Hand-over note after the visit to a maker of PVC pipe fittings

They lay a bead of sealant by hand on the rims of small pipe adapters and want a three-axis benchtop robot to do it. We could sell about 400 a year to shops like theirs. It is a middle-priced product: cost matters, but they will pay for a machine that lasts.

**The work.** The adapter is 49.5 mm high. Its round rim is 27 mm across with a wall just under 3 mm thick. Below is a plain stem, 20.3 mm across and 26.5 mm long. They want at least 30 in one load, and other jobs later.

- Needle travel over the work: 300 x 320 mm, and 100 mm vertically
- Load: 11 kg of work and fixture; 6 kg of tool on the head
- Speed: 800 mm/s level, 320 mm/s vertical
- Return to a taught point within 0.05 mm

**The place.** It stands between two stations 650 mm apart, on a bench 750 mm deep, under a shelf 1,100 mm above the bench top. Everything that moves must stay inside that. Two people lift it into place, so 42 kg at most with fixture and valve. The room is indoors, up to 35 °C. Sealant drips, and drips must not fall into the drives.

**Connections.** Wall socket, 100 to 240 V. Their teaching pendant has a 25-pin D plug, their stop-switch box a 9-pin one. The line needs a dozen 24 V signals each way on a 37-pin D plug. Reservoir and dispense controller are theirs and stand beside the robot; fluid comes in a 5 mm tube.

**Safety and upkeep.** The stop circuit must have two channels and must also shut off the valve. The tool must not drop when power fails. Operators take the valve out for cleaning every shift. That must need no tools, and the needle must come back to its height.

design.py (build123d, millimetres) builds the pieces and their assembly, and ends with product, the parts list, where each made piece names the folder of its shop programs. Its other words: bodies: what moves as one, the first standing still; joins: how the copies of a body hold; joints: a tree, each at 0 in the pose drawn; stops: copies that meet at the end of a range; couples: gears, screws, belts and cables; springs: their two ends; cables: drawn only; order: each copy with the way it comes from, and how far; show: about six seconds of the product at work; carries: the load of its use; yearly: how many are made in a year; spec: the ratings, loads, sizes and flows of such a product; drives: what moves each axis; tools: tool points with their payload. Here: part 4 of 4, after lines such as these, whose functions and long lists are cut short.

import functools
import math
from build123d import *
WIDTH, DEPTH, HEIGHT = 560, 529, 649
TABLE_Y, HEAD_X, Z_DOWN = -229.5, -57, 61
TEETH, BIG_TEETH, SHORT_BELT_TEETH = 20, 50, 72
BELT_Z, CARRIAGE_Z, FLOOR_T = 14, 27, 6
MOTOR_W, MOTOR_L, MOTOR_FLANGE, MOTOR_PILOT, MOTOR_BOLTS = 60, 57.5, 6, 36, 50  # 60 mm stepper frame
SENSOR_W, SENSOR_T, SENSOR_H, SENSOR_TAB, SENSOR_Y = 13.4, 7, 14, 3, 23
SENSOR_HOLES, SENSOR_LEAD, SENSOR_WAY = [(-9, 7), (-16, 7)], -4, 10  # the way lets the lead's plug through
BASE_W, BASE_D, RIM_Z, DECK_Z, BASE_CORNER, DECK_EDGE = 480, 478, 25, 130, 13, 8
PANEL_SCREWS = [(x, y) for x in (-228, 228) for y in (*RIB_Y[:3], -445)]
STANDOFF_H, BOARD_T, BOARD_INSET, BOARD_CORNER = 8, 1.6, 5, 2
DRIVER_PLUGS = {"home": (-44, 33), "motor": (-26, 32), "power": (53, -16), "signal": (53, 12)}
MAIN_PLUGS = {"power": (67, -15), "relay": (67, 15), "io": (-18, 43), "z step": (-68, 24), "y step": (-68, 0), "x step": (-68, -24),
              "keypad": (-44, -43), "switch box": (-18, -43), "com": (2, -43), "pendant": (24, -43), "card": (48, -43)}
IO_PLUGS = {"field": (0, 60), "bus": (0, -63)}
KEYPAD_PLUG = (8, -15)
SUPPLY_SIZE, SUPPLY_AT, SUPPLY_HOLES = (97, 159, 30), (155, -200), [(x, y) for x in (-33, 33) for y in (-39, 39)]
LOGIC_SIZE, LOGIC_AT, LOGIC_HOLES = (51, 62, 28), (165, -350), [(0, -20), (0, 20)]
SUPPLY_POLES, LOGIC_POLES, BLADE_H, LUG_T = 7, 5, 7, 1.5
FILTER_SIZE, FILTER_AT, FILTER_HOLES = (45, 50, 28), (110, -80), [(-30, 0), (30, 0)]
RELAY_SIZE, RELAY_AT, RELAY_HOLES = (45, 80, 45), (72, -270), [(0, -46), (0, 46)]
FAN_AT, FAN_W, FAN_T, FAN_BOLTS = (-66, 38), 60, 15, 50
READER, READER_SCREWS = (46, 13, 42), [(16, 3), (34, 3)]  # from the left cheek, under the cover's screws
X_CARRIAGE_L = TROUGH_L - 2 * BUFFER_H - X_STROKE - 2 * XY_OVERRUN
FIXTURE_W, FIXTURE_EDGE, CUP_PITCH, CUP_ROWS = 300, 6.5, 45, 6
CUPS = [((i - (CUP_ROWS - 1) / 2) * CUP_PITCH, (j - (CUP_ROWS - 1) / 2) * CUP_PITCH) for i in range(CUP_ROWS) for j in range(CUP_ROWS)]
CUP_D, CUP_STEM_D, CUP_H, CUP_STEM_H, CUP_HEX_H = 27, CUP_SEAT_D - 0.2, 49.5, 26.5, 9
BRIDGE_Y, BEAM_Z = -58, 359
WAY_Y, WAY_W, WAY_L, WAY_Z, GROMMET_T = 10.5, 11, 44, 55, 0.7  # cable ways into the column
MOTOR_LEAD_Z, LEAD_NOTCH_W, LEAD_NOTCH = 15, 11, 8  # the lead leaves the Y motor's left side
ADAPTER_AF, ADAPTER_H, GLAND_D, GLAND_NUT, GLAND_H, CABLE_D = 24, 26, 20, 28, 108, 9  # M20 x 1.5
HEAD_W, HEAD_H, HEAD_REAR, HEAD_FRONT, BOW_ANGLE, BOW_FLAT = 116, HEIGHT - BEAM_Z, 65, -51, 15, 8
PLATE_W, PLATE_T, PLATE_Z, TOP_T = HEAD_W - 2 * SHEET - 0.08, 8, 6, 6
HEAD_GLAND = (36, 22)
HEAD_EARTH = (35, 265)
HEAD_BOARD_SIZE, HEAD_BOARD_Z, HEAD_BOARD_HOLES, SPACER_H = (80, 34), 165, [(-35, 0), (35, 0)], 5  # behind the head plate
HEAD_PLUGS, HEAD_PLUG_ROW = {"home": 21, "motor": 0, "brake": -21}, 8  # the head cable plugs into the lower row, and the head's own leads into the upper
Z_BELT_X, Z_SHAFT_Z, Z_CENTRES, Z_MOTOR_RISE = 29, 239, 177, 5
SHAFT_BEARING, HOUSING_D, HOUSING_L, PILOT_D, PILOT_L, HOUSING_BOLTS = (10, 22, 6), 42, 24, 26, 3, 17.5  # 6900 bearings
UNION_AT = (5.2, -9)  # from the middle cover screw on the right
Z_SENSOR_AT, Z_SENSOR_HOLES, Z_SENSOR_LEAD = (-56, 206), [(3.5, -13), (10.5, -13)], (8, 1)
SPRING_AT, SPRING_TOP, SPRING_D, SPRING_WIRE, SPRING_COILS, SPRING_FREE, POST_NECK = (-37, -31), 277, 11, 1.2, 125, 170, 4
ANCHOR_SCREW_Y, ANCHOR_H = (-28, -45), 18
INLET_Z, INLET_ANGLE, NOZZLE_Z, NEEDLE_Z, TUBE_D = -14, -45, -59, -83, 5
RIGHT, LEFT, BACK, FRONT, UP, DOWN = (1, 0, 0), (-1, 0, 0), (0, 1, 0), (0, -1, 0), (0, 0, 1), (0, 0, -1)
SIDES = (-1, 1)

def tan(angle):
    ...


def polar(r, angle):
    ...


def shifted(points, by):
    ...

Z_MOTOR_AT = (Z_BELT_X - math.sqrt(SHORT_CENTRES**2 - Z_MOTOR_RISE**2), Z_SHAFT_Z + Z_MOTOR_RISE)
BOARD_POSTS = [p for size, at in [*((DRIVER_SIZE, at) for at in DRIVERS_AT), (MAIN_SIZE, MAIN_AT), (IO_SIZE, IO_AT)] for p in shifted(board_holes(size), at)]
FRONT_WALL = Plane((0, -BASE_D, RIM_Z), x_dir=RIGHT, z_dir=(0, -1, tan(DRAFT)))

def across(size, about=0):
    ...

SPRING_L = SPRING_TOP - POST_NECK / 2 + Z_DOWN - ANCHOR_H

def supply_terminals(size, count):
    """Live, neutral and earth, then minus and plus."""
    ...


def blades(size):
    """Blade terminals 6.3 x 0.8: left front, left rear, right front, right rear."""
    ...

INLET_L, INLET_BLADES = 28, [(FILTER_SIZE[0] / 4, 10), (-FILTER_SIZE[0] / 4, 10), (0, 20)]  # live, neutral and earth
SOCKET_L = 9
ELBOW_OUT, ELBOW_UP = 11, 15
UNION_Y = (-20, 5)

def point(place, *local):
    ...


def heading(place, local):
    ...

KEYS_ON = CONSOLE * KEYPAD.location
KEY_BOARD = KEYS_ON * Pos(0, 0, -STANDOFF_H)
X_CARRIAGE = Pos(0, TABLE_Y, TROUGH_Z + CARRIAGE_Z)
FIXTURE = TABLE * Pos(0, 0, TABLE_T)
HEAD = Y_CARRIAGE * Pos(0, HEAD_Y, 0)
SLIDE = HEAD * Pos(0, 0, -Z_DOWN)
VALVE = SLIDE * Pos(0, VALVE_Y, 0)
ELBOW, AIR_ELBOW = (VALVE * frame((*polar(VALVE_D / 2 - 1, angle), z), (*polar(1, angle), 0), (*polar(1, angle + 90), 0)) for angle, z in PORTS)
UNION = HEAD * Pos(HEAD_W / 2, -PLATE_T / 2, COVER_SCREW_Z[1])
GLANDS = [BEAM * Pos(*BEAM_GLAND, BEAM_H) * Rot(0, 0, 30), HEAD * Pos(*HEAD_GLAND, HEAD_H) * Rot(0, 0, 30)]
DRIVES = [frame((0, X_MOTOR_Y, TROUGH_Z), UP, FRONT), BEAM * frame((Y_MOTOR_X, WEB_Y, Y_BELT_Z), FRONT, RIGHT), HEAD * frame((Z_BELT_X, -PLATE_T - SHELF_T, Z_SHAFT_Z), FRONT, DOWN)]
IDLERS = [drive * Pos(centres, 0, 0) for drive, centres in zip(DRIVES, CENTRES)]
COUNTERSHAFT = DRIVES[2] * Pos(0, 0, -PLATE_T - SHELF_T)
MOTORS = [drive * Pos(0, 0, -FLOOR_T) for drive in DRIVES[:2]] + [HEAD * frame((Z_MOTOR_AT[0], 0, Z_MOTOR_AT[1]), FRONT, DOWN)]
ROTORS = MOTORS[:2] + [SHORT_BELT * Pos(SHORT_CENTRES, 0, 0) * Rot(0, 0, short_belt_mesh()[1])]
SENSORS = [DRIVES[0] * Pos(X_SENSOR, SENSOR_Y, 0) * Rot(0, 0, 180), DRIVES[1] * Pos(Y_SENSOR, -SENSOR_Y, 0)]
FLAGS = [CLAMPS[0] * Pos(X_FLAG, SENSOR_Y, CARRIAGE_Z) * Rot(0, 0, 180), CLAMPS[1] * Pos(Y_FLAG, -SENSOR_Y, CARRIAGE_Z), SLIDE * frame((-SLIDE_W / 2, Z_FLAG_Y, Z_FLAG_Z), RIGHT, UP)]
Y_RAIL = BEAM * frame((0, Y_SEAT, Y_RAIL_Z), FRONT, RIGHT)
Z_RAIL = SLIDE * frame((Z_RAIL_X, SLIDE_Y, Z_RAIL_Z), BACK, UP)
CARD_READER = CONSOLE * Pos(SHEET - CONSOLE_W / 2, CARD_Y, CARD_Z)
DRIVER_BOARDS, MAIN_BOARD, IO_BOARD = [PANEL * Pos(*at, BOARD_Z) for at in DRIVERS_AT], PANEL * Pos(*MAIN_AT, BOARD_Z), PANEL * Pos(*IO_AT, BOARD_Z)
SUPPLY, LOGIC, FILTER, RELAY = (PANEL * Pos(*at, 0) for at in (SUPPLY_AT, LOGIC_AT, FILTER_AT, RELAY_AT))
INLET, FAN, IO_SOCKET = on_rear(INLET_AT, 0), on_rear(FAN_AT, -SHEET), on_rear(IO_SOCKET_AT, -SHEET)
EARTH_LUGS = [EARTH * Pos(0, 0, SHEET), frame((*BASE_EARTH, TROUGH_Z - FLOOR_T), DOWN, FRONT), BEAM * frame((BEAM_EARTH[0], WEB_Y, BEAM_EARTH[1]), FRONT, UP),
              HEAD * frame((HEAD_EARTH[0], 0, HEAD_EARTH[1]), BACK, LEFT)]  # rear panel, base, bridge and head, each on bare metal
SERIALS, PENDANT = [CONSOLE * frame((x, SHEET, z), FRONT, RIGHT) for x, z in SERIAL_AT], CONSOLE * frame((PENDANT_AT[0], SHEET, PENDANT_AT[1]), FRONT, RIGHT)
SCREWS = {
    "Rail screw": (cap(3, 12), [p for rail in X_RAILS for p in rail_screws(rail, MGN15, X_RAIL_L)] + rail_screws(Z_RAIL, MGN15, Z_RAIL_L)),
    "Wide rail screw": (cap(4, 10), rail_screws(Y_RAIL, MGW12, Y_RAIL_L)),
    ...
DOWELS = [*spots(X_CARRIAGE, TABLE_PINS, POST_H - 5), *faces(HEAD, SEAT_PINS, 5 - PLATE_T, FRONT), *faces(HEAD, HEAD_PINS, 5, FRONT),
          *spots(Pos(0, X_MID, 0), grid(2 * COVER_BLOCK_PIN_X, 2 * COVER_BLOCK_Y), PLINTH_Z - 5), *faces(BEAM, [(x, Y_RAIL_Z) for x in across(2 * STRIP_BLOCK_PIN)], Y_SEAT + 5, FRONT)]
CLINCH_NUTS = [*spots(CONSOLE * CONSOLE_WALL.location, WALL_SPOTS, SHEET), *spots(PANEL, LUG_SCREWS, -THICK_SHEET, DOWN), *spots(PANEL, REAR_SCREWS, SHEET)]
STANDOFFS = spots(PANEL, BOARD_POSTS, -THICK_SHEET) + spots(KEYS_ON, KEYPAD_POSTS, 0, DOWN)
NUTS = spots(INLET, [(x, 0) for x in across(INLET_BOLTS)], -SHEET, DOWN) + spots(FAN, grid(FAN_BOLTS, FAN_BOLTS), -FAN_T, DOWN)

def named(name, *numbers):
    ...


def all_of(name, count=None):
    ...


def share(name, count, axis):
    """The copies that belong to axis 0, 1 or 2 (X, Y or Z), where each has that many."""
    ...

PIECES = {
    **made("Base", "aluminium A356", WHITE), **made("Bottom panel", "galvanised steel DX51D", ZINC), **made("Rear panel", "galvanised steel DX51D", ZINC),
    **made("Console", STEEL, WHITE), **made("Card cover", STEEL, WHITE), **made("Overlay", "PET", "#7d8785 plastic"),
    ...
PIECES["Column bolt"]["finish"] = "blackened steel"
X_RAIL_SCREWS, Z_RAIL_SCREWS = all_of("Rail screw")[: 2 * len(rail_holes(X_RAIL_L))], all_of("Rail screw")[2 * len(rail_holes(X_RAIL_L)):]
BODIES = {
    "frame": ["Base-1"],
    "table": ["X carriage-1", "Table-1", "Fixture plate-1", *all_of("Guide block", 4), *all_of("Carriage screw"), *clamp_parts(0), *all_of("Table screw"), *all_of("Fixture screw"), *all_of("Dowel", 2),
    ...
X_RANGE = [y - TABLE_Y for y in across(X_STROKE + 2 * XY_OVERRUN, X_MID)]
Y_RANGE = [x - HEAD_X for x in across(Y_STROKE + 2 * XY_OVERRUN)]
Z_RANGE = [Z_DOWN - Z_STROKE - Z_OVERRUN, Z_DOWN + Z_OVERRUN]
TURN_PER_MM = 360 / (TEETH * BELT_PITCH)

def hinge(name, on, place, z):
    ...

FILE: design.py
def put(copies, way=None, travel=0, **more):
    return {"put": [copies] if isinstance(copies, str) else copies, **({"from": list(way), "travel": travel} if way else {}), **more}


def drive_in(name, copies=None, **more):
    """Steps that drive screws along their own axes, one step for each direction."""
    size, places = SCREWS[name]
    ways = {}
    for copy in copies or all_of(name):
        way = tuple(round(v, 6) for v in heading(places[int(copy.rpartition("-")[2]) - 1], UP))
        ways.setdefault(way, []).append(copy)
    return [put(batch, way, int(size.rpartition("x")[2]) + 25, **more) for way, batch in ways.items()]


def group(name, way, travel, *steps, **more):
    """Steps that build a group on the bench, and the step that puts it in."""
    return [{"group": name, "steps": list(steps)}, put(f"@{name}", way, travel, **more)]


def motor_steps(a, pulley, set_screws):
    out = heading(MOTORS[a], UP)
    return [*group(f"motor {a + 1}", heading(MOTORS[a], DOWN), 110, put([f"Motor-{a + 1}", f"Rotor-{a + 1}"]), put(pulley, out, 30), *drive_in("Set screw", set_screws)),
            *(drive_in("Motor screw", share("Motor screw", 4, a)) if a < 2 else [put(all_of("Motor nut", 4), FRONT, 10), *drive_in("Z motor screw")])]


def earth_steps(n):
    out = heading(EARTH_LUGS[n - 1], UP)
    return [put(f"Earth lug-{n}", out, 15), put(f"Lock washer-{n}", out, 15), *(drive_in("Earth screw", [f"Earth screw-{n - 1}"]) if n > 1 else [put("Earth nut-1", out, 15)])]


def belt_steps(a):  # a closed belt is slipped over its wheels
    n, out = a + 1, heading(DRIVES[a], UP)
    return [*group(f"belt {n}", out, 60, put(f"Tensioner-{n}"), *drive_in("Jack screw", [f"Jack screw-{n}"]), put([f"Idler-{n}", f"Idler inner ring-{n}"], heading(DRIVES[a], LEFT), 25),
                   put(f"{'XYZ'[a]} belt-1", in_place="wound"), put(f"Idler pin-{n}", out, 30), put(f"Belt block-{n}", path=[heading(DRIVES[a], (0, 3, 0)), heading(DRIVES[a], (0, 0, 30))]),
                   put(f"Belt cap-{n}", heading(DRIVES[a], FRONT), 10), *drive_in("Belt cap screw", share("Belt cap screw", 4, a))),
            put(f"Washer-{n}", out, 45), *drive_in("Tensioner screw", [f"Tensioner screw-{n}"])]


def flag_steps(a):
    return [put(f"Home flag-{a + 1}", heading(FLAGS[a], DOWN), 25), *drive_in("Flag screw", share("Flag screw", 2, a))]


def socket_steps(name, n, posts, inward, aside=0):
    return [put([f"{name} socket-{n}", f"{name} insert-{n}"], path=[tuple(Vector(inward) * 15), *[(aside, 0, 0)] * (aside > 0), tuple(Vector(inward) * 70)]), put(named("Jack post", *posts), Vector(inward) * -1, 12)]


KEY_UP, KEY_DOWN = heading(KEYS_ON, UP), heading(KEYS_ON, DOWN)
BOARD_COUNT = len(BOARD_POSTS)
UNDER_BLOCKS = [copy for copy, place in zip(X_RAIL_SCREWS, SCREWS["Rail screw"][1]) if abs(place.position.Y - TABLE_Y) < X_CARRIAGE_L / 2]
X_AXIS = [
    put(all_of("Foot", 4), DOWN, 10), *drive_in("Foot screw"),
    *motor_steps(0, "Drive pulley-1", share("Set screw", 2, 0)),
    *(step for n in (1, 2) for step in group(f"x guide {n}", UP, 30, put(f"X rail-{n}"), put(f"Guide block-{2 * n}", FRONT, 240), put(f"Guide block-{2 * n - 1}", BACK, 240))),
    *drive_in("Rail screw", [copy for copy in X_RAIL_SCREWS if copy not in UNDER_BLOCKS]), *drive_in("Rail screw", UNDER_BLOCKS, aside={copy: [0, -145, 0] for copy in all_of("Guide block", 4)}),
    put("Home sensor-1", UP, 40), *drive_in("Sensor screw", share("Sensor screw", 2, 0)), *belt_steps(0),
    *group("x carriage", UP, 40, put("X carriage-1"), put(all_of("Dowel", 2), UP, 10), *flag_steps(0)), *drive_in("Carriage screw"), *drive_in("Belt block screw", share("Belt block screw", 2, 0)),
    put(named("Dowel", 7, 8, 9, 10), UP, 10),
    *(step for n, way in ((1, BACK), (2, FRONT)) for step in group(f"cover block {n}", UP, 30, put(f"Cover block-{n}"), put(share("Buffer", 2, n - 1), way, 10))), *drive_in("Cover block screw"),
    put("X cover-1", UP, 40), *drive_in("X cover screw"),
    put("Table-1", UP, 30), *drive_in("Table screw"), put(all_of("Fixture dowel", 2), UP, 10),
]
BRIDGE = [
    put(named("Column dowel", 1, 2), LEFT, 10), put(named("Column dowel", 3, 4), RIGHT, 10), *group("left column", LEFT, 20, put("Column-1"), put(all_of("Grommet", 2), RIGHT, 10)),
    put("Column-2", RIGHT, 20), *drive_in("Column bolt"), put(all_of("Beam dowel", 2), UP, 15),
    *group("beam", UP, 30, put("Beam-1"), put(named("Dowel", 11, 12), FRONT, 40), put("Y rail-1", FRONT, 40), *drive_in("Wide rail screw"), put("Wide guide block-1", LEFT, 210), put("Wide guide block-2", RIGHT, 330),
           *motor_steps(1, "Drive pulley-2", share("Set screw", 2, 1)), put("Home sensor-2", LEFT, 70), *drive_in("Sensor screw", share("Sensor screw", 2, 1)), *belt_steps(1),
           *group("y carriage", LEFT, 280, put("Y carriage-1"), put(named("Dowel", 5, 6), FRONT, 10), *flag_steps(1)), *drive_in("Y carriage screw"), *drive_in("Belt block screw", share("Belt block screw", 2, 1)),
           *earth_steps(3), put("Motor cover-1", BACK, 20), *drive_in("Motor cover screw")),
    *(put(share("Beam bolt", 2, k), path=[[0, 0, 22], [side * 30, 0, 0]]) for k, side in enumerate(SIDES)),
    *(step for n, way in ((1, RIGHT), (2, LEFT)) for step in group(f"strip block {n}", FRONT, 40, put(f"Strip block-{n}"), put(share("Buffer", 2, n + 1), way, 10))), *drive_in("Strip block screw"),
    put("Beam strip-1", FRONT, 30), *drive_in("Strip screw"),
]
shaft_bearing = lambda n: [f"Shaft inner ring-{n}", f"Shaft outer ring-{n}"]
HEAD_STEPS = [
    *group("head", FRONT, 80, put("Head plate-1"), put(named("Dowel", 3, 4), FRONT, 10),
           *group("guide seat", FRONT, 20, put("Guide seat-1"), put("Z buffer-1", DOWN, 10), put("Z buffer-2", UP, 10)), *drive_in("Seat screw"),
           *group("countershaft", BACK, 60, put("Bearing housing-1"), put(shaft_bearing(1), FRONT, 10), put(shaft_bearing(2), BACK, 10), put("Countershaft-1", FRONT, 60), put("Shaft clip-1", UP, 30)),
           *drive_in("Housing screw"), put(["Brake-1", "Brake disc-1"], BACK, 30), *drive_in("Brake screw"),
           put("Big pulley-1", FRONT, 40), *drive_in("Long set screw"), put("Drive pulley-3", FRONT, 25), *drive_in("Set screw", share("Set screw", 2, 2)),
           *motor_steps(2, "Motor pulley-1", share("Set screw", 2, 3)), put("Short belt-1", in_place="wound"), *belt_steps(2),
           put("Z home sensor-1", FRONT, 20), *drive_in("Sensor screw", share("Sensor screw", 2, 2)), put("Spring post-1", FRONT, 15),
           put("Lock block-1", FRONT, 20), *drive_in("Lock screw"), put("Lock plunger-1", LEFT, 30),
           *group("slide", FRONT, 60, put("Z slide-1"), put("Z rail-1", BACK, 50), *drive_in("Rail screw", Z_RAIL_SCREWS), put("Guide block-5", DOWN, 120), put("Guide block-6", UP, 110),
                  put("Z stop-1", BACK, 30), *drive_in("Stop screw"), *drive_in("Blanking screw"), *flag_steps(2),
                  *group("tool plate", DOWN, 15, put("Tool plate-1"), put(all_of("Tool dowel", 2), UP, 10)), *drive_in("Tool plate screw"), *drive_in("Heel screw"), put("Spring anchor-1", LEFT, 20), *drive_in("Anchor screw")),
           *drive_in("Guide block screw"), *drive_in("Belt block screw", share("Belt block screw", 2, 2)),
           put(all_of("Spacer", 2), BACK, 10), put("Head board-1", BACK, 20), *drive_in("Head board screw"), put("Head top-1", UP, 15), *drive_in("Head top screw")),
    *drive_in("Head screw"), put("Balance spring-1", FRONT, 40),
    # The head cable comes made up, with its glands on it. Its plugs pass the adapters while beam and head are still open
    put(all_of("Gland adapter", 2), UP, 15), put(all_of("Gland", 2), UP, 15), *earth_steps(4), put("End cap-1", LEFT, 30), put("End cap-2", RIGHT, 30), *drive_in("End cap screw"),
    *group("rear cover", BACK, 80, put("Rear cover-1"), put(all_of("Small clinch nut", 2), BACK, 10)), *drive_in("Rear cover screw"), *drive_in("Rear flange screw"),
    put("Head cover-1", FRONT, 140), put("Tube union-1", RIGHT, 15), *drive_in("Head cover screw"), *drive_in("Union screw"),
]
ELECTRICS = [
    *group("console", FRONT, 40, put("Console-1"), *(put(share("Clinch nut", 2, k), path=[tuple(FRONT_WALL.z_dir * 5), (-side * 30, 0, 0), (0, 40, 0)]) for k, side in enumerate(SIDES)),
           put(named("Small clinch nut", 3, 4), RIGHT, 10), put(named("Standoff", *range(BOARD_COUNT + 1, BOARD_COUNT + 5)), KEY_UP, 12), put("Overlay-1", KEY_UP, 10),
           *group("keypad", KEY_DOWN, 20, put("Panel board-1"), put(["Display-1", *all_of("Key switch", 2), *all_of("Lamp", 2)], KEY_UP, 15)), *drive_in("Board screw", all_of("Board screw")[BOARD_COUNT:]),
           *socket_steps("Serial", 1, (1, 2), BACK, 30), *socket_steps("Serial", 2, (3, 4), BACK, 30), *socket_steps("Pendant", 1, (5, 6), BACK),
           put("Card reader-1", path=[[50, 0, 0], [0, 50, 0]]), *drive_in("Reader screw"), put("Card cover-1", LEFT, 10), *drive_in("Card screw")),
    *drive_in("Console screw"), *earth_steps(2),
    *group("chassis", DOWN, 100, put("Bottom panel-1"), put(all_of("Standoff", BOARD_COUNT), DOWN, 12), put(named("Clinch nut", 5, 6, 7, 8), DOWN, 10),
           put([*all_of("Driver board", 3), "Main board-1", "IO board-1"], UP, 20), *drive_in("Board screw", all_of("Board screw")[:BOARD_COUNT]),
           put(["Motor supply-1", "Logic supply-1", "Mains filter-1", "Safety relay-1"], UP, 60), *drive_in("Supply screw"), put(named("Lock washer", 5, 6, 7, 8), UP, 60), *drive_in("Lug screw"),
           *group("rear panel", UP, 60, put("Rear panel-1"), put(named("Clinch nut", 9, 10, 11), UP, 10), put("Earth stud-1", BACK, 15), *earth_steps(1),
                  put("Mains inlet-1", BACK, 45), put("Fan-1", FRONT, 25), *drive_in("Inlet screw"), *drive_in("Fan screw"), put(all_of("Nut", len(NUTS)), FRONT, 12), *socket_steps("IO", 1, (7, 8), FRONT)),
           *drive_in("Panel screw", all_of("Panel screw")[len(PANEL_SCREWS):])),
    *drive_in("Panel screw", all_of("Panel screw")[: len(PANEL_SCREWS)]),
]
TOOLING = [
    put("Fixture plate-1", UP, 20), *drive_in("Fixture screw"), put(all_of("Cup", len(CUPS)), UP, 15),
    *group("holder", FRONT, 40, put("Valve bracket-1"), put("Valve holder-1", FRONT, 10), *drive_in("Holder screw")), *drive_in("Bracket screw"),
    *group("valve", UP, 105, put(["Valve-1", "Valve cap-1"]), put("Elbow-1", heading(ELBOW, UP), 10), put("Elbow-2", heading(AIR_ELBOW, UP), 10), put(["Needle hub-1", "Needle-1"], DOWN, 10)),
    put("Wing screw-1", LEFT, 15),
]

JOINS = [
    *([f"Idler pin-{a + 1}", f"Tensioner-{a + 1}", "press"] for a in range(3)),
    # Bearing rings lie against shoulders or clips, and are bonded with retaining compound
    *([ring, seat, "glue"] for kind, seat in (("inner", "Countershaft-1"), ("outer", "Bearing housing-1")) for ring in all_of(f"Shaft {kind} ring", 2)),
    *([dowel, seat, "press"] for dowel, seat in zip(all_of("Dowel", len(DOWELS)), ["X carriage-1"] * 2 + ["Head plate-1"] * 2 + ["Y carriage-1"] * 2 + ["Base-1"] * 4 + ["Beam-1"] * 2)),
    *([dowel, "Base-1", "press"] for dowel in all_of("Column dowel", 4)), *([dowel, "Tool plate-1", "press"] for dowel in all_of("Tool dowel", 2)),
    *([f"Fixture dowel-{n}", "Table-1", "press"] for n in (1, 2)), *([f"Beam dowel-{n}", f"Column-{n}", "press"] for n in (1, 2)),
    *([nut, sheet, "press"] for nut, sheet in zip(all_of("Clinch nut", len(CLINCH_NUTS)), ["Console-1"] * 4 + ["Bottom panel-1"] * 4 + ["Rear panel-1"] * 3)),
    *([post, sheet, "press"] for post, sheet in zip(all_of("Standoff", len(STANDOFFS)), ["Bottom panel-1"] * BOARD_COUNT + ["Console-1"] * 4)),
    *([nut, sheet, "press"] for nut, sheet in zip(all_of("Small clinch nut", 4), ["Rear cover-1"] * 2 + ["Console-1"] * 2)),
    ["Earth stud-1", "Rear panel-1", "press"], ["Overlay-1", "Console-1", "glue"], ["Needle hub-1", "Valve-1", "press"],
    *([grommet, "Column-1", "press"] for grommet in all_of("Grommet", 2)),
    *([part, "Panel board-1", "solder"] for part in ["Display-1", *all_of("Key switch", 2), *all_of("Lamp", 2)]),
    *([cup, "Table-1", "rests"] for cup in all_of("Cup", len(CUPS))),
]


def lead(d, finish, *stops):
    """A cable through stops (body, point) or (body, point, direction). Between given directions it runs on smoothly."""
    at = [Vector(s[1]) for s in stops]
    ways = [Vector(s[2]) if len(s) > 2 else (at[i] - at[i - 1]).normalized() + (at[i + 1] - at[i]).normalized() for i, s in enumerate(stops)]
    return {"d": d, "finish": finish, "through": [[s[0], list(p), list(way.normalized())] for s, p, way in zip(stops, at, ways)]}


def laid(d, *corners, body="frame"):
    """The stops of a cable that runs straight from corner to corner, and rounds each at 3.5 diameters."""
    at = [Vector(corner) for corner in corners]
    ways = [(b - a).normalized() for a, b in zip(at, at[1:])]
    stops = [(body, at[0], ways[0])]
    for corner, into, onward in zip(at[1:], ways, ways[1:]):
        short = 3.5 * d * tan(into.get_angle(onward) / 2)
        stops += [(body, corner - into * short, into), (body, corner + onward * short, onward)]
    return stops + [(body, at[-1], ways[-1])]


def run(d, finish, *corners, body="frame"):
    return lead(d, finish, *laid(d, *corners, body=body))


def over(end, z):
    return (*end[:2], z)


def hop(d, finish, start, end, z, *via):
    """A wire that rises from one terminal, runs level at height z and comes down on another."""
    return run(d, finish, start, *(over(p, z) for p in (start, *via, end)), end)


def plug(board, plugs, name, x=0, y=0):
    return point(board, plugs[name][0] + x, plugs[name][1] + y, BOARD_T)


def to_console(d, name, z, *corners):
    """From a plug at the main board's front edge, through a hairpin of slack, and at height z through the opening in the base's front wall."""
    start = plug(MAIN_BOARD, MAIN_PLUGS, name)
    (x, y, _), low, high = start, start[2] + 3.6 * d, start[2] + 10.8 * d
    return run(d, GREY, start, (x, y, low), (x, y + HAIRPIN, low), (x, y + HAIRPIN, high), (x, y, high), (x, 12 - BASE_D, z), (x, corners[0][1], z), *corners)


def to_driver(d, finish, end, z, *corners):
    """A lead that passes its driver's plug at height z, and comes back to it in a loop of slack."""
    return run(d, finish, *corners, (corners[-1][0], end[1] - HAIRPIN, z), (end[0], end[1] - HAIRPIN, z), over(end, z), end)


def head_plug(name, row, y=0):
    """A point y behind a plug of the head board, in the lower (-1) or upper (1) row."""
    return -HEAD_PLUGS[name], SPACER_H + BOARD_T + y, HEAD_BOARD_Z + row * HEAD_PLUG_ROW


def head_tail(d, finish, name, start, y):
    """A tail of the head cable: from the gland, past the brake and down to its plug."""
    turn = head_plug(name, -1, y)
    return run(d, finish, *in_head(*from_gland(*start, HEAD_H - 13), (HEAD_SIDE, turn[1], Z_SHAFT_Z + 14), (HEAD_SIDE, *turn[1:]), turn, head_plug(name, -1)), body="head")


LIVE, NEUTRAL, GREEN, RED, DARK, GREY = "#7a4a22 plastic", "#2850b4 plastic", "#7fb020 plastic", "#c0281e plastic", "black plastic", "#8c8f92 plastic"
FAN_D, WIRE_D, SENSOR_D, SIGNAL_D, MOTOR_D = 1.4, 2.2, 3, 4, 4.5  # single cores of 0.2 and 0.75 mm2; screened signal cables of 3 to 6 cores; a cable of 10 cores of 0.2 mm2
HAIRPIN, HEAD_SIDE = 72, 53.3
X_DRIVER, Y_DRIVER, Z_DRIVER = DRIVER_BOARDS
SUPPLY_AT_POLE, LOGIC_AT_POLE = ([point(place, x, y, size[2] / 2 + 2) for x, y in supply_terminals(size, poles)] for place, size, poles in ((SUPPLY, SUPPLY_SIZE, SUPPLY_POLES), (LOGIC, LOGIC_SIZE, LOGIC_POLES)))
FILTER_BLADE, RELAY_BLADE = ([point(place, x, y, size[2] + BLADE_H) for x, y in blades(size)] for place, size in ((FILTER, FILTER_SIZE), (RELAY, RELAY_SIZE)))
INLET_POLE = [point(INLET, x, y, -INLET_L - BLADE_H) for x, y in INLET_BLADES]
EARTH_END, BASE_END, BEAM_END = (point(lug, 0, 15, 1.8) for lug in EARTH_LUGS[:3])
SERIAL_END, PENDANT_END, FIELD_END = [point(place, 0, 0, -SOCKET_L) for place in SERIALS], point(PENDANT, 0, 0, -SOCKET_L), point(IO_SOCKET, 0, 0, -SOCKET_L)
CARD_END, KEYPAD_END, FAN_END = point(CARD_READER, READER[0], 3, -7), point(KEY_BOARD, *KEYPAD_PLUG, -BOARD_T), point(FAN, -FAN_W / 2 + 0.7, 0, -FAN_T)
X_MOTOR_END, X_HOME_END = point(MOTORS[0], 0, -MOTOR_W / 2, -22), point(SENSORS[0], SENSOR_LEAD, 0, 0)
Y_MOTOR_END, Y_HOME_END = point(MOTORS[1], -MOTOR_W / 2, MOTOR_LEAD_Z, -22), point(SENSORS[1], -20, 4, SENSOR_TAB / 2)
REAR_WAY, FRONT_WAY = across(2 * WAY_Y, BRIDGE_Y)[::-1]
HEAD_PLUG = plug(Z_DRIVER, DRIVER_PLUGS, "motor")
Z_SENSOR_WAY = shifted([Z_SENSOR_LEAD], Z_SENSOR_AT)[0]
in_head = lambda *corners: [point(HEAD, *corner) for corner in corners]
from_gland = lambda x, y, z: [(HEAD_GLAND[0] + x, HEAD_GLAND[1] + y, level) for level in (HEAD_H, z)]

# Rails. Mains, 90 to 250 V, 200 VA: inlet with two-pole switch and T3.15 A fuse, then the filter, then both supplies.
#   Earth goes to a stud on the rear panel, and on to the supplies and to a screw each on base, bridge and head.
#   24 V, 6.5 A, from the motor supply: to the safety relay (0.13 A), and through its delayed contacts to the driver boards (fused 3 A, each starts softly with 0.9 A):
#   0.5 A each at rest, and 2.3 A at the end of a ramp with full load, which X and Y reach together while Z holds. From 27 V, each board's chopper burns 60 W of braking power.
#   5 V, 3 A, from the logic supply: main board (0.6 A), and from there the panel board, the IO board's logic side, card reader and pendant.
#   The IO board's field side has no link to these: it takes the user's 24 V from the rear socket.
# X, Y and Z motor, 1.4 A a phase: five H-bridges of 3.5 A on that axis's driver board, from its motor plug; X and Y by a cable of 10 cores, Z by the head cable and the head board.
#   Each phase's current follows a sine in 24 microsteps: 0.005 mm a pulse on X and Y, 0.002 mm on Z, and 160 kHz at full speed.
# X, Y and Z home sensor: the home plug of that axis's driver board; X and Y by a cable of 3 cores, Z by the head cable and the head board. There are no encoders.
# Z brake, 24 V 0.46 A: two more poles of the Z driver board's home plug, by the head cable and the head board; it closes when the safety relay drops.
# Stop button and interlock: two normally closed loops through the separate switch box on the upper front socket and the pendant, to the safety relay's two channels.
#   Its instant contact shuts the outputs and has the controller brake the axes (0.2 s); its delayed contacts cut the drives after 0.5 s, and are read back. The logic stays live.
# Valve: an output of the IO board fires the separate dispense controller; the stop, the watchdog or the loss of 5 V turns it off.
#   The controller's air hose plugs into the rear elbow, and the reservoir's hose into the union; neither is drawn.
# Fan, 24 V 0.06 A: straight from the motor supply. Step, direction, enable and home run between main board and drivers through opto-couplers.
# Every lead between the bottom panel and the rest has slack to lower the panel by 150, so that its plugs are reached.
CABLES = [
    # Mains and earth
    *(run(WIRE_D, colour, pole, over(blade, pole[2]), blade) for colour, pole, blade in zip((LIVE, NEUTRAL), INLET_POLE, FILTER_BLADE[1::2])),
    *(hop(WIRE_D, colour, blade, pole, z) for colour, blade, pole, z in zip((LIVE, NEUTRAL), FILTER_BLADE[0::2], SUPPLY_AT_POLE, (70, 74))),
    *(hop(WIRE_D, colour, a, b, 64) for colour, a, b in zip((LIVE, NEUTRAL, GREEN), SUPPLY_AT_POLE, LOGIC_AT_POLE)),
    run(WIRE_D, GREEN, INLET_POLE[2], (INLET_POLE[2][0], -53, INLET_POLE[2][2]), (135, -53, 92), over(EARTH_END, 92), EARTH_END),
    hop(WIRE_D, GREEN, EARTH_END, SUPPLY_AT_POLE[2], 88),
    run(WIRE_D, GREEN, EARTH_END, over(EARTH_END, 98), (80, -140, 98), (55, -140, 98), (55, BASE_END[1], 93), (BASE_END[0] + 3, BASE_END[1], 93), point(EARTH_LUGS[1], 0, 12, 3.5)),
    run(WIRE_D, GREEN, BASE_END, (-5, *BASE_END[1:]), (-25, -22, 97), (-110, -22, 97), (-150, FRONT_WAY, 91), (-205, FRONT_WAY, 78), (-257.5, FRONT_WAY, 78), (-257.5, FRONT_WAY - 4.3, BEAM_Z + 25),
        (-262, BEAM_END[1], BEAM_END[2]), BEAM_END),
    run(WIRE_D, GREEN, BASE_END, (-5, *BASE_END[1:]), (-25, -17, 97), (-100, -17, 100), (-118, -70, 100), (-118, -262, 90), (HEAD_PLUG[0] + 7, -262, 60), (HEAD_PLUG[0] + 7, HEAD_PLUG[1], 48), plug(Z_DRIVER, DRIVER_PLUGS, "motor", 5)),
    run(WIRE_D, GREEN, *in_head(*from_gland(-1, -3.3, HEAD_EARTH[1] + 12)), point(EARTH_LUGS[3], 0, 12, 3.5), body="head"),
    # 24 V and 5 V
    hop(WIRE_D, RED, SUPPLY_AT_POLE[5], RELAY_BLADE[3], 87),
    *(hop(WIRE_D, RED, RELAY_BLADE[1], plug(board, DRIVER_PLUGS, "power", y=-2), 87) for board in DRIVER_BOARDS),
    *(hop(WIRE_D, DARK, SUPPLY_AT_POLE[3], plug(board, DRIVER_PLUGS, "power", y=2), 95, (110, -165)) for board in DRIVER_BOARDS),
    *(hop(WIRE_D, colour, SUPPLY_AT_POLE[pole], RELAY_BLADE[blade], z, (SUPPLY_AT_POLE[pole][0], y)) for colour, pole, blade, z, y in ((DARK, 4, 2, 90, -285), (RED, 6, 0, 99, -315))),
    *(hop(WIRE_D, colour, LOGIC_AT_POLE[pole], plug(MAIN_BOARD, MAIN_PLUGS, "power", y=y), z) for colour, pole, y, z in ((DARK, 3, 2, 58), (RED, 4, -2, 62))),
    *(run(FAN_D, colour, over(FAN_END, z), (FAN_END[0], -112, z), (pole[0], -112, z), over(pole, z), pole) for colour, pole, z in ((DARK, SUPPLY_AT_POLE[4], 58), (RED, SUPPLY_AT_POLE[6], 60))),
    # Signals
    hop(MOTOR_D, GREY, plug(MAIN_BOARD, MAIN_PLUGS, "relay"), point(RELAY, 0, 0, RELAY_SIZE[2] + BLADE_H), 94),
    *(hop(SIGNAL_D, GREY, plug(MAIN_BOARD, MAIN_PLUGS, f"{axis} step"), end, z, (-76, -345), (-76, end[1] - 25))
      for axis, end, z in zip("xyz", (plug(board, DRIVER_PLUGS, "signal") for board in DRIVER_BOARDS), (60, 55, 50))),
    hop(SIGNAL_D, GREY, plug(MAIN_BOARD, MAIN_PLUGS, "io"), plug(IO_BOARD, IO_PLUGS, "bus"), 50),
    run(6, GREY, FIELD_END, (FIELD_END[0], -62, FIELD_END[2]), over(plug(IO_BOARD, IO_PLUGS, "field"), FIELD_END[2]), plug(IO_BOARD, IO_PLUGS, "field")),
    to_console(SIGNAL_D, "keypad", 64, (*point(KEY_BOARD, *KEYPAD_PLUG, -32)[:2], 64), KEYPAD_END),
    to_console(SIGNAL_D, "switch box", 58, (-90, -496, 58), (-160, -501, SERIAL_END[0][2]), (SERIAL_END[0][0], -501, SERIAL_END[0][2]), SERIAL_END[0]),
    to_console(SENSOR_D, "com", 40, (-90, -506, 40), (-160, -506, SERIAL_END[1][2]), (SERIAL_END[1][0], -506, SERIAL_END[1][2]), SERIAL_END[1]),
    to_console(MOTOR_D, "pendant", PENDANT_END[2], (PENDANT_END[0], -498, PENDANT_END[2]), PENDANT_END),
    to_console(SENSOR_D, "card", 52, (-70, CARD_END[1], 52), (-150, *CARD_END[1:]), CARD_END),
    # X and Y motors and home sensors; Y's come down the left column
    to_driver(MOTOR_D, DARK, plug(X_DRIVER, DRIVER_PLUGS, "motor"), 70, X_MOTOR_END, (-60, *X_MOTOR_END[1:])),
    to_driver(SENSOR_D, GREY, plug(X_DRIVER, DRIVER_PLUGS, "home"), 64, X_HOME_END, over(X_HOME_END, 74)),
    to_driver(MOTOR_D, DARK, plug(Y_DRIVER, DRIVER_PLUGS, "motor"), 63, Y_MOTOR_END, (-266.5, *Y_MOTOR_END[1:]), (-266.5, REAR_WAY, BEAM_Z + 15), (-266.5, REAR_WAY, 63), (-208, REAR_WAY, 63)),
    to_driver(SENSOR_D, GREY, plug(Y_DRIVER, DRIVER_PLUGS, "home"), 70, Y_HOME_END, (-245, *Y_HOME_END[1:]), (-262, FRONT_WAY - 1, Y_HOME_END[2]), (-262, FRONT_WAY, 70), (-215, FRONT_WAY, 70)),
    # The head cable is a made-up lead with its plugs and an earth lug at each end; its tails at the driver are drawn as one
    # It runs up the left column, through the beam and over the free loop to the head. The loop is 560 long and needs 515 with the head at the far end
    lead(CABLE_D, "black rubber", *laid(CABLE_D, HEAD_PLUG, over(HEAD_PLUG, 80), (-107, HEAD_PLUG[1], 80), (-107, REAR_WAY, 80), (-259.5, REAR_WAY, 73), (-259.5, REAR_WAY, BEAM_Z + 22),
                                        point(GLANDS[0], 0, 0, -25), point(GLANDS[0], 0, 0, ADAPTER_H + GLAND_H)),
         ("frame", (-240, -31, 631)), ("frame", (-222, 17, 657)), ("frame", (-146, 78, 652), (9, 4, 0)), ("head", (-18, 83, 707), (6, -4, 7)), ("head", (4, 31, 760)), ("head", (0, -2, 779)),
         ("head", (-14, -56, 796)), *laid(CABLE_D, point(GLANDS[1], 0, 0, ADAPTER_H + GLAND_H), point(GLANDS[1], 0, 0, 0), body="head")),
    head_tail(SENSOR_D, RED, "brake", (2.5, -1.5), 12), head_tail(MOTOR_D, DARK, "motor", (1, 2), 19), head_tail(SENSOR_D, GREY, "home", (-3, 1), 26),
    # The leads of Z motor, brake and home sensor
    run(MOTOR_D, DARK, *in_head((Z_MOTOR_AT[0], 24, Z_MOTOR_AT[1] - MOTOR_W / 2), (Z_MOTOR_AT[0], 24, 203), head_plug("motor", 1, 18), head_plug("motor", 1)), body="head"),
    run(SENSOR_D, RED, *in_head((Z_BELT_X, 32, Z_SHAFT_Z - HOUSING_D / 2), (Z_BELT_X, 32, 200), head_plug("brake", 1, 18), head_plug("brake", 1)), body="head"),
    run(SENSOR_D, GREY, *in_head((Z_SENSOR_WAY[0], -PLATE_T, Z_SENSOR_WAY[1]), (Z_SENSOR_WAY[0], 18.6, Z_SENSOR_WAY[1]), head_plug("home", 1, 12), head_plug("home", 1)), body="head"),
    # The fluid tube, from the union on the head to the valve: 275 long, and needs 255 with the slide down
    lead(TUBE_D, "clear", ("slide", point(ELBOW, 0, ELBOW_UP - 8, ELBOW_OUT), heading(ELBOW, BACK)), ("slide", point(ELBOW, 0, ELBOW_UP, ELBOW_OUT), heading(ELBOW, BACK)), ("slide", (-45, -249, 341)),
         ("head", (-46, -264, 409)), ("head", (0, -180, 451), (3, 9, 4)), ("head", point(UNION, UNION_AT[0], UNION_Y[0], UNION_AT[1]), BACK)),
]

BEAD = [polar(CUP_D / 2 - 1.5, 45 * i - 45) for i in range(9)]  # the needle's way round a rim, from the cup's centre


def over_cup(column, row, at=BEAD[0]):
    """X and Y with the needle over a point of that cup."""
    x, y = CUPS[column * CUP_ROWS + row]
    return {"y": x + at[0] - HEAD_X, "x": point(VALVE, 0, 0, 0)[1] - TABLE_Y - y - at[1]}


def dispense(column, row):
    return [{"move": over_cup(column, row), "seconds": 0.7}, {"move": {"z": 0}, "seconds": 0.3},
            *({"move": over_cup(column, row, at), "seconds": 0.08, "steady": True} for at in BEAD[1:]), {"move": {"z": Z_DOWN}, "seconds": 0.3}]


product = {
    "name": "Benchtop dispensing robot, three axes",
    "yearly": 400,
    "pieces": PIECES,
    "bodies": BODIES,
    "joins": JOINS,

    "joints": [
        {"name": "x", "type": "slide", "on": "frame", "moves": "table", "at": point(X_CARRIAGE, 0, 0, -10), "axis": BACK, "range": X_RANGE},
        {"name": "y", "type": "slide", "on": "frame", "moves": "head", "at": point(Y_RAIL, HEAD_X, 0, 5), "axis": RIGHT, "range": Y_RANGE},
        {"name": "z", "type": "slide", "on": "head", "moves": "slide", "at": point(Z_RAIL, 0, 0, 5), "axis": UP, "range": Z_RANGE},
        hinge("x rotor", "frame", ROTORS[0], 0), hinge("y rotor", "frame", ROTORS[1], 0), hinge("z rotor", "head", ROTORS[2], 0), hinge("countershaft", "head", COUNTERSHAFT, 0),
        *(hinge(f"{axis} idler", on, idler, BELT_Z) for axis, on, idler in zip("xyz", ("frame", "frame", "head"), IDLERS)),
    ],
    "stops": [{"joint": joint, "at": at, "between": [moving, buffer]} for joint, at, moving, buffer in (
        ("x", X_RANGE[0], "X carriage-1", "Buffer-1"), ("x", X_RANGE[1], "X carriage-1", "Buffer-3"), ("y", Y_RANGE[0], "Y carriage-1", "Buffer-5"), ("y", Y_RANGE[1], "Y carriage-1", "Buffer-7"),
        ("z", Z_RANGE[1], "Tool plate-1", "Z buffer-1"), ("z", Z_RANGE[0], "Z stop-1", "Z buffer-2"))],
    "couples": [
        {"follows": "x rotor", "drive": "x", "ratio": -TURN_PER_MM, "between": ["Drive pulley-1", "Belt block-1"], "belt": "X belt-1"},
        {"follows": "y rotor", "drive": "y", "ratio": TURN_PER_MM, "between": ["Drive pulley-2", "Belt block-2"], "belt": "Y belt-1"},
        {"follows": "countershaft", "drive": "z", "ratio": -TURN_PER_MM, "between": ["Drive pulley-3", "Belt block-3"], "belt": "Z belt-1"},
        {"follows": "z rotor", "drive": "countershaft", "ratio": BIG_TEETH / TEETH, "between": ["Motor pulley-1", "Big pulley-1"], "belt": "Short belt-1"},
        *({"follows": f"{axis} idler", "drive": wheel, "between": [f"Idler-{n}", f"Drive pulley-{n}"], "belt": f"{axis.upper()} belt-1"}
          for n, axis, wheel in zip((1, 2, 3), "xyz", ("x rotor", "y rotor", "countershaft"))),
    ],
    "drives": [
        {"joint": "x", "by": ["Motor-1", "Rotor-1"], "rated": 60, "peak": 87, "speed": 800},
        {"joint": "y", "by": ["Motor-2", "Rotor-2"], "rated": 60, "peak": 87, "speed": 800},
        {"joint": "z", "by": ["Motor-3", "Rotor-3"], "rated": 150, "peak": 217, "speed": 320, "brake": True},
    ],
    "tools": [{"on": "Tool plate-1", "at": point(VALVE, 0, 0, NEEDLE_Z), "payload_kg": 6}, {"on": "Table-1", "at": point(FIXTURE, 0, 0, 0), "payload_kg": 11}],
    "springs": [{"copy": "Balance spring-1", "from": ["slide", point(SLIDE, *SPRING_AT, ANCHOR_H)], "to": ["head", point(SLIDE, *SPRING_AT, ANCHOR_H + SPRING_L)]}],
    "carries": [{"on": ["Fixture plate-1"], "newtons": 108}, {"on": ["Tool plate-1"], "newtons": 59}],
    "cables": CABLES,
    "order": [put("Base-1"), *X_AXIS, *BRIDGE, *HEAD_STEPS, *ELECTRICS, *TOOLING],
    "show": [{"move": {"z": Z_DOWN}, "seconds": 0.4}, *dispense(0, 0), *dispense(5, 5), *dispense(3, 2), {"move": {"x": 0, "y": 0}, "seconds": 0.4}, {"move": {"z": 0}, "seconds": 0.3}],
    "spec": {"grams": 37300, "size": [WIDTH, None, None], "volts": 230, "watts": 200,
             # The valve is drawn open; its diaphragm and piston are left out
             "flows": [{"of": "adhesive", "bar": 4, "in": point(ELBOW, 0, 4, ELBOW_OUT), "out": point(VALVE, 0, 0, NEEDLE_Z + 2), "bore": 0.8}]},
}
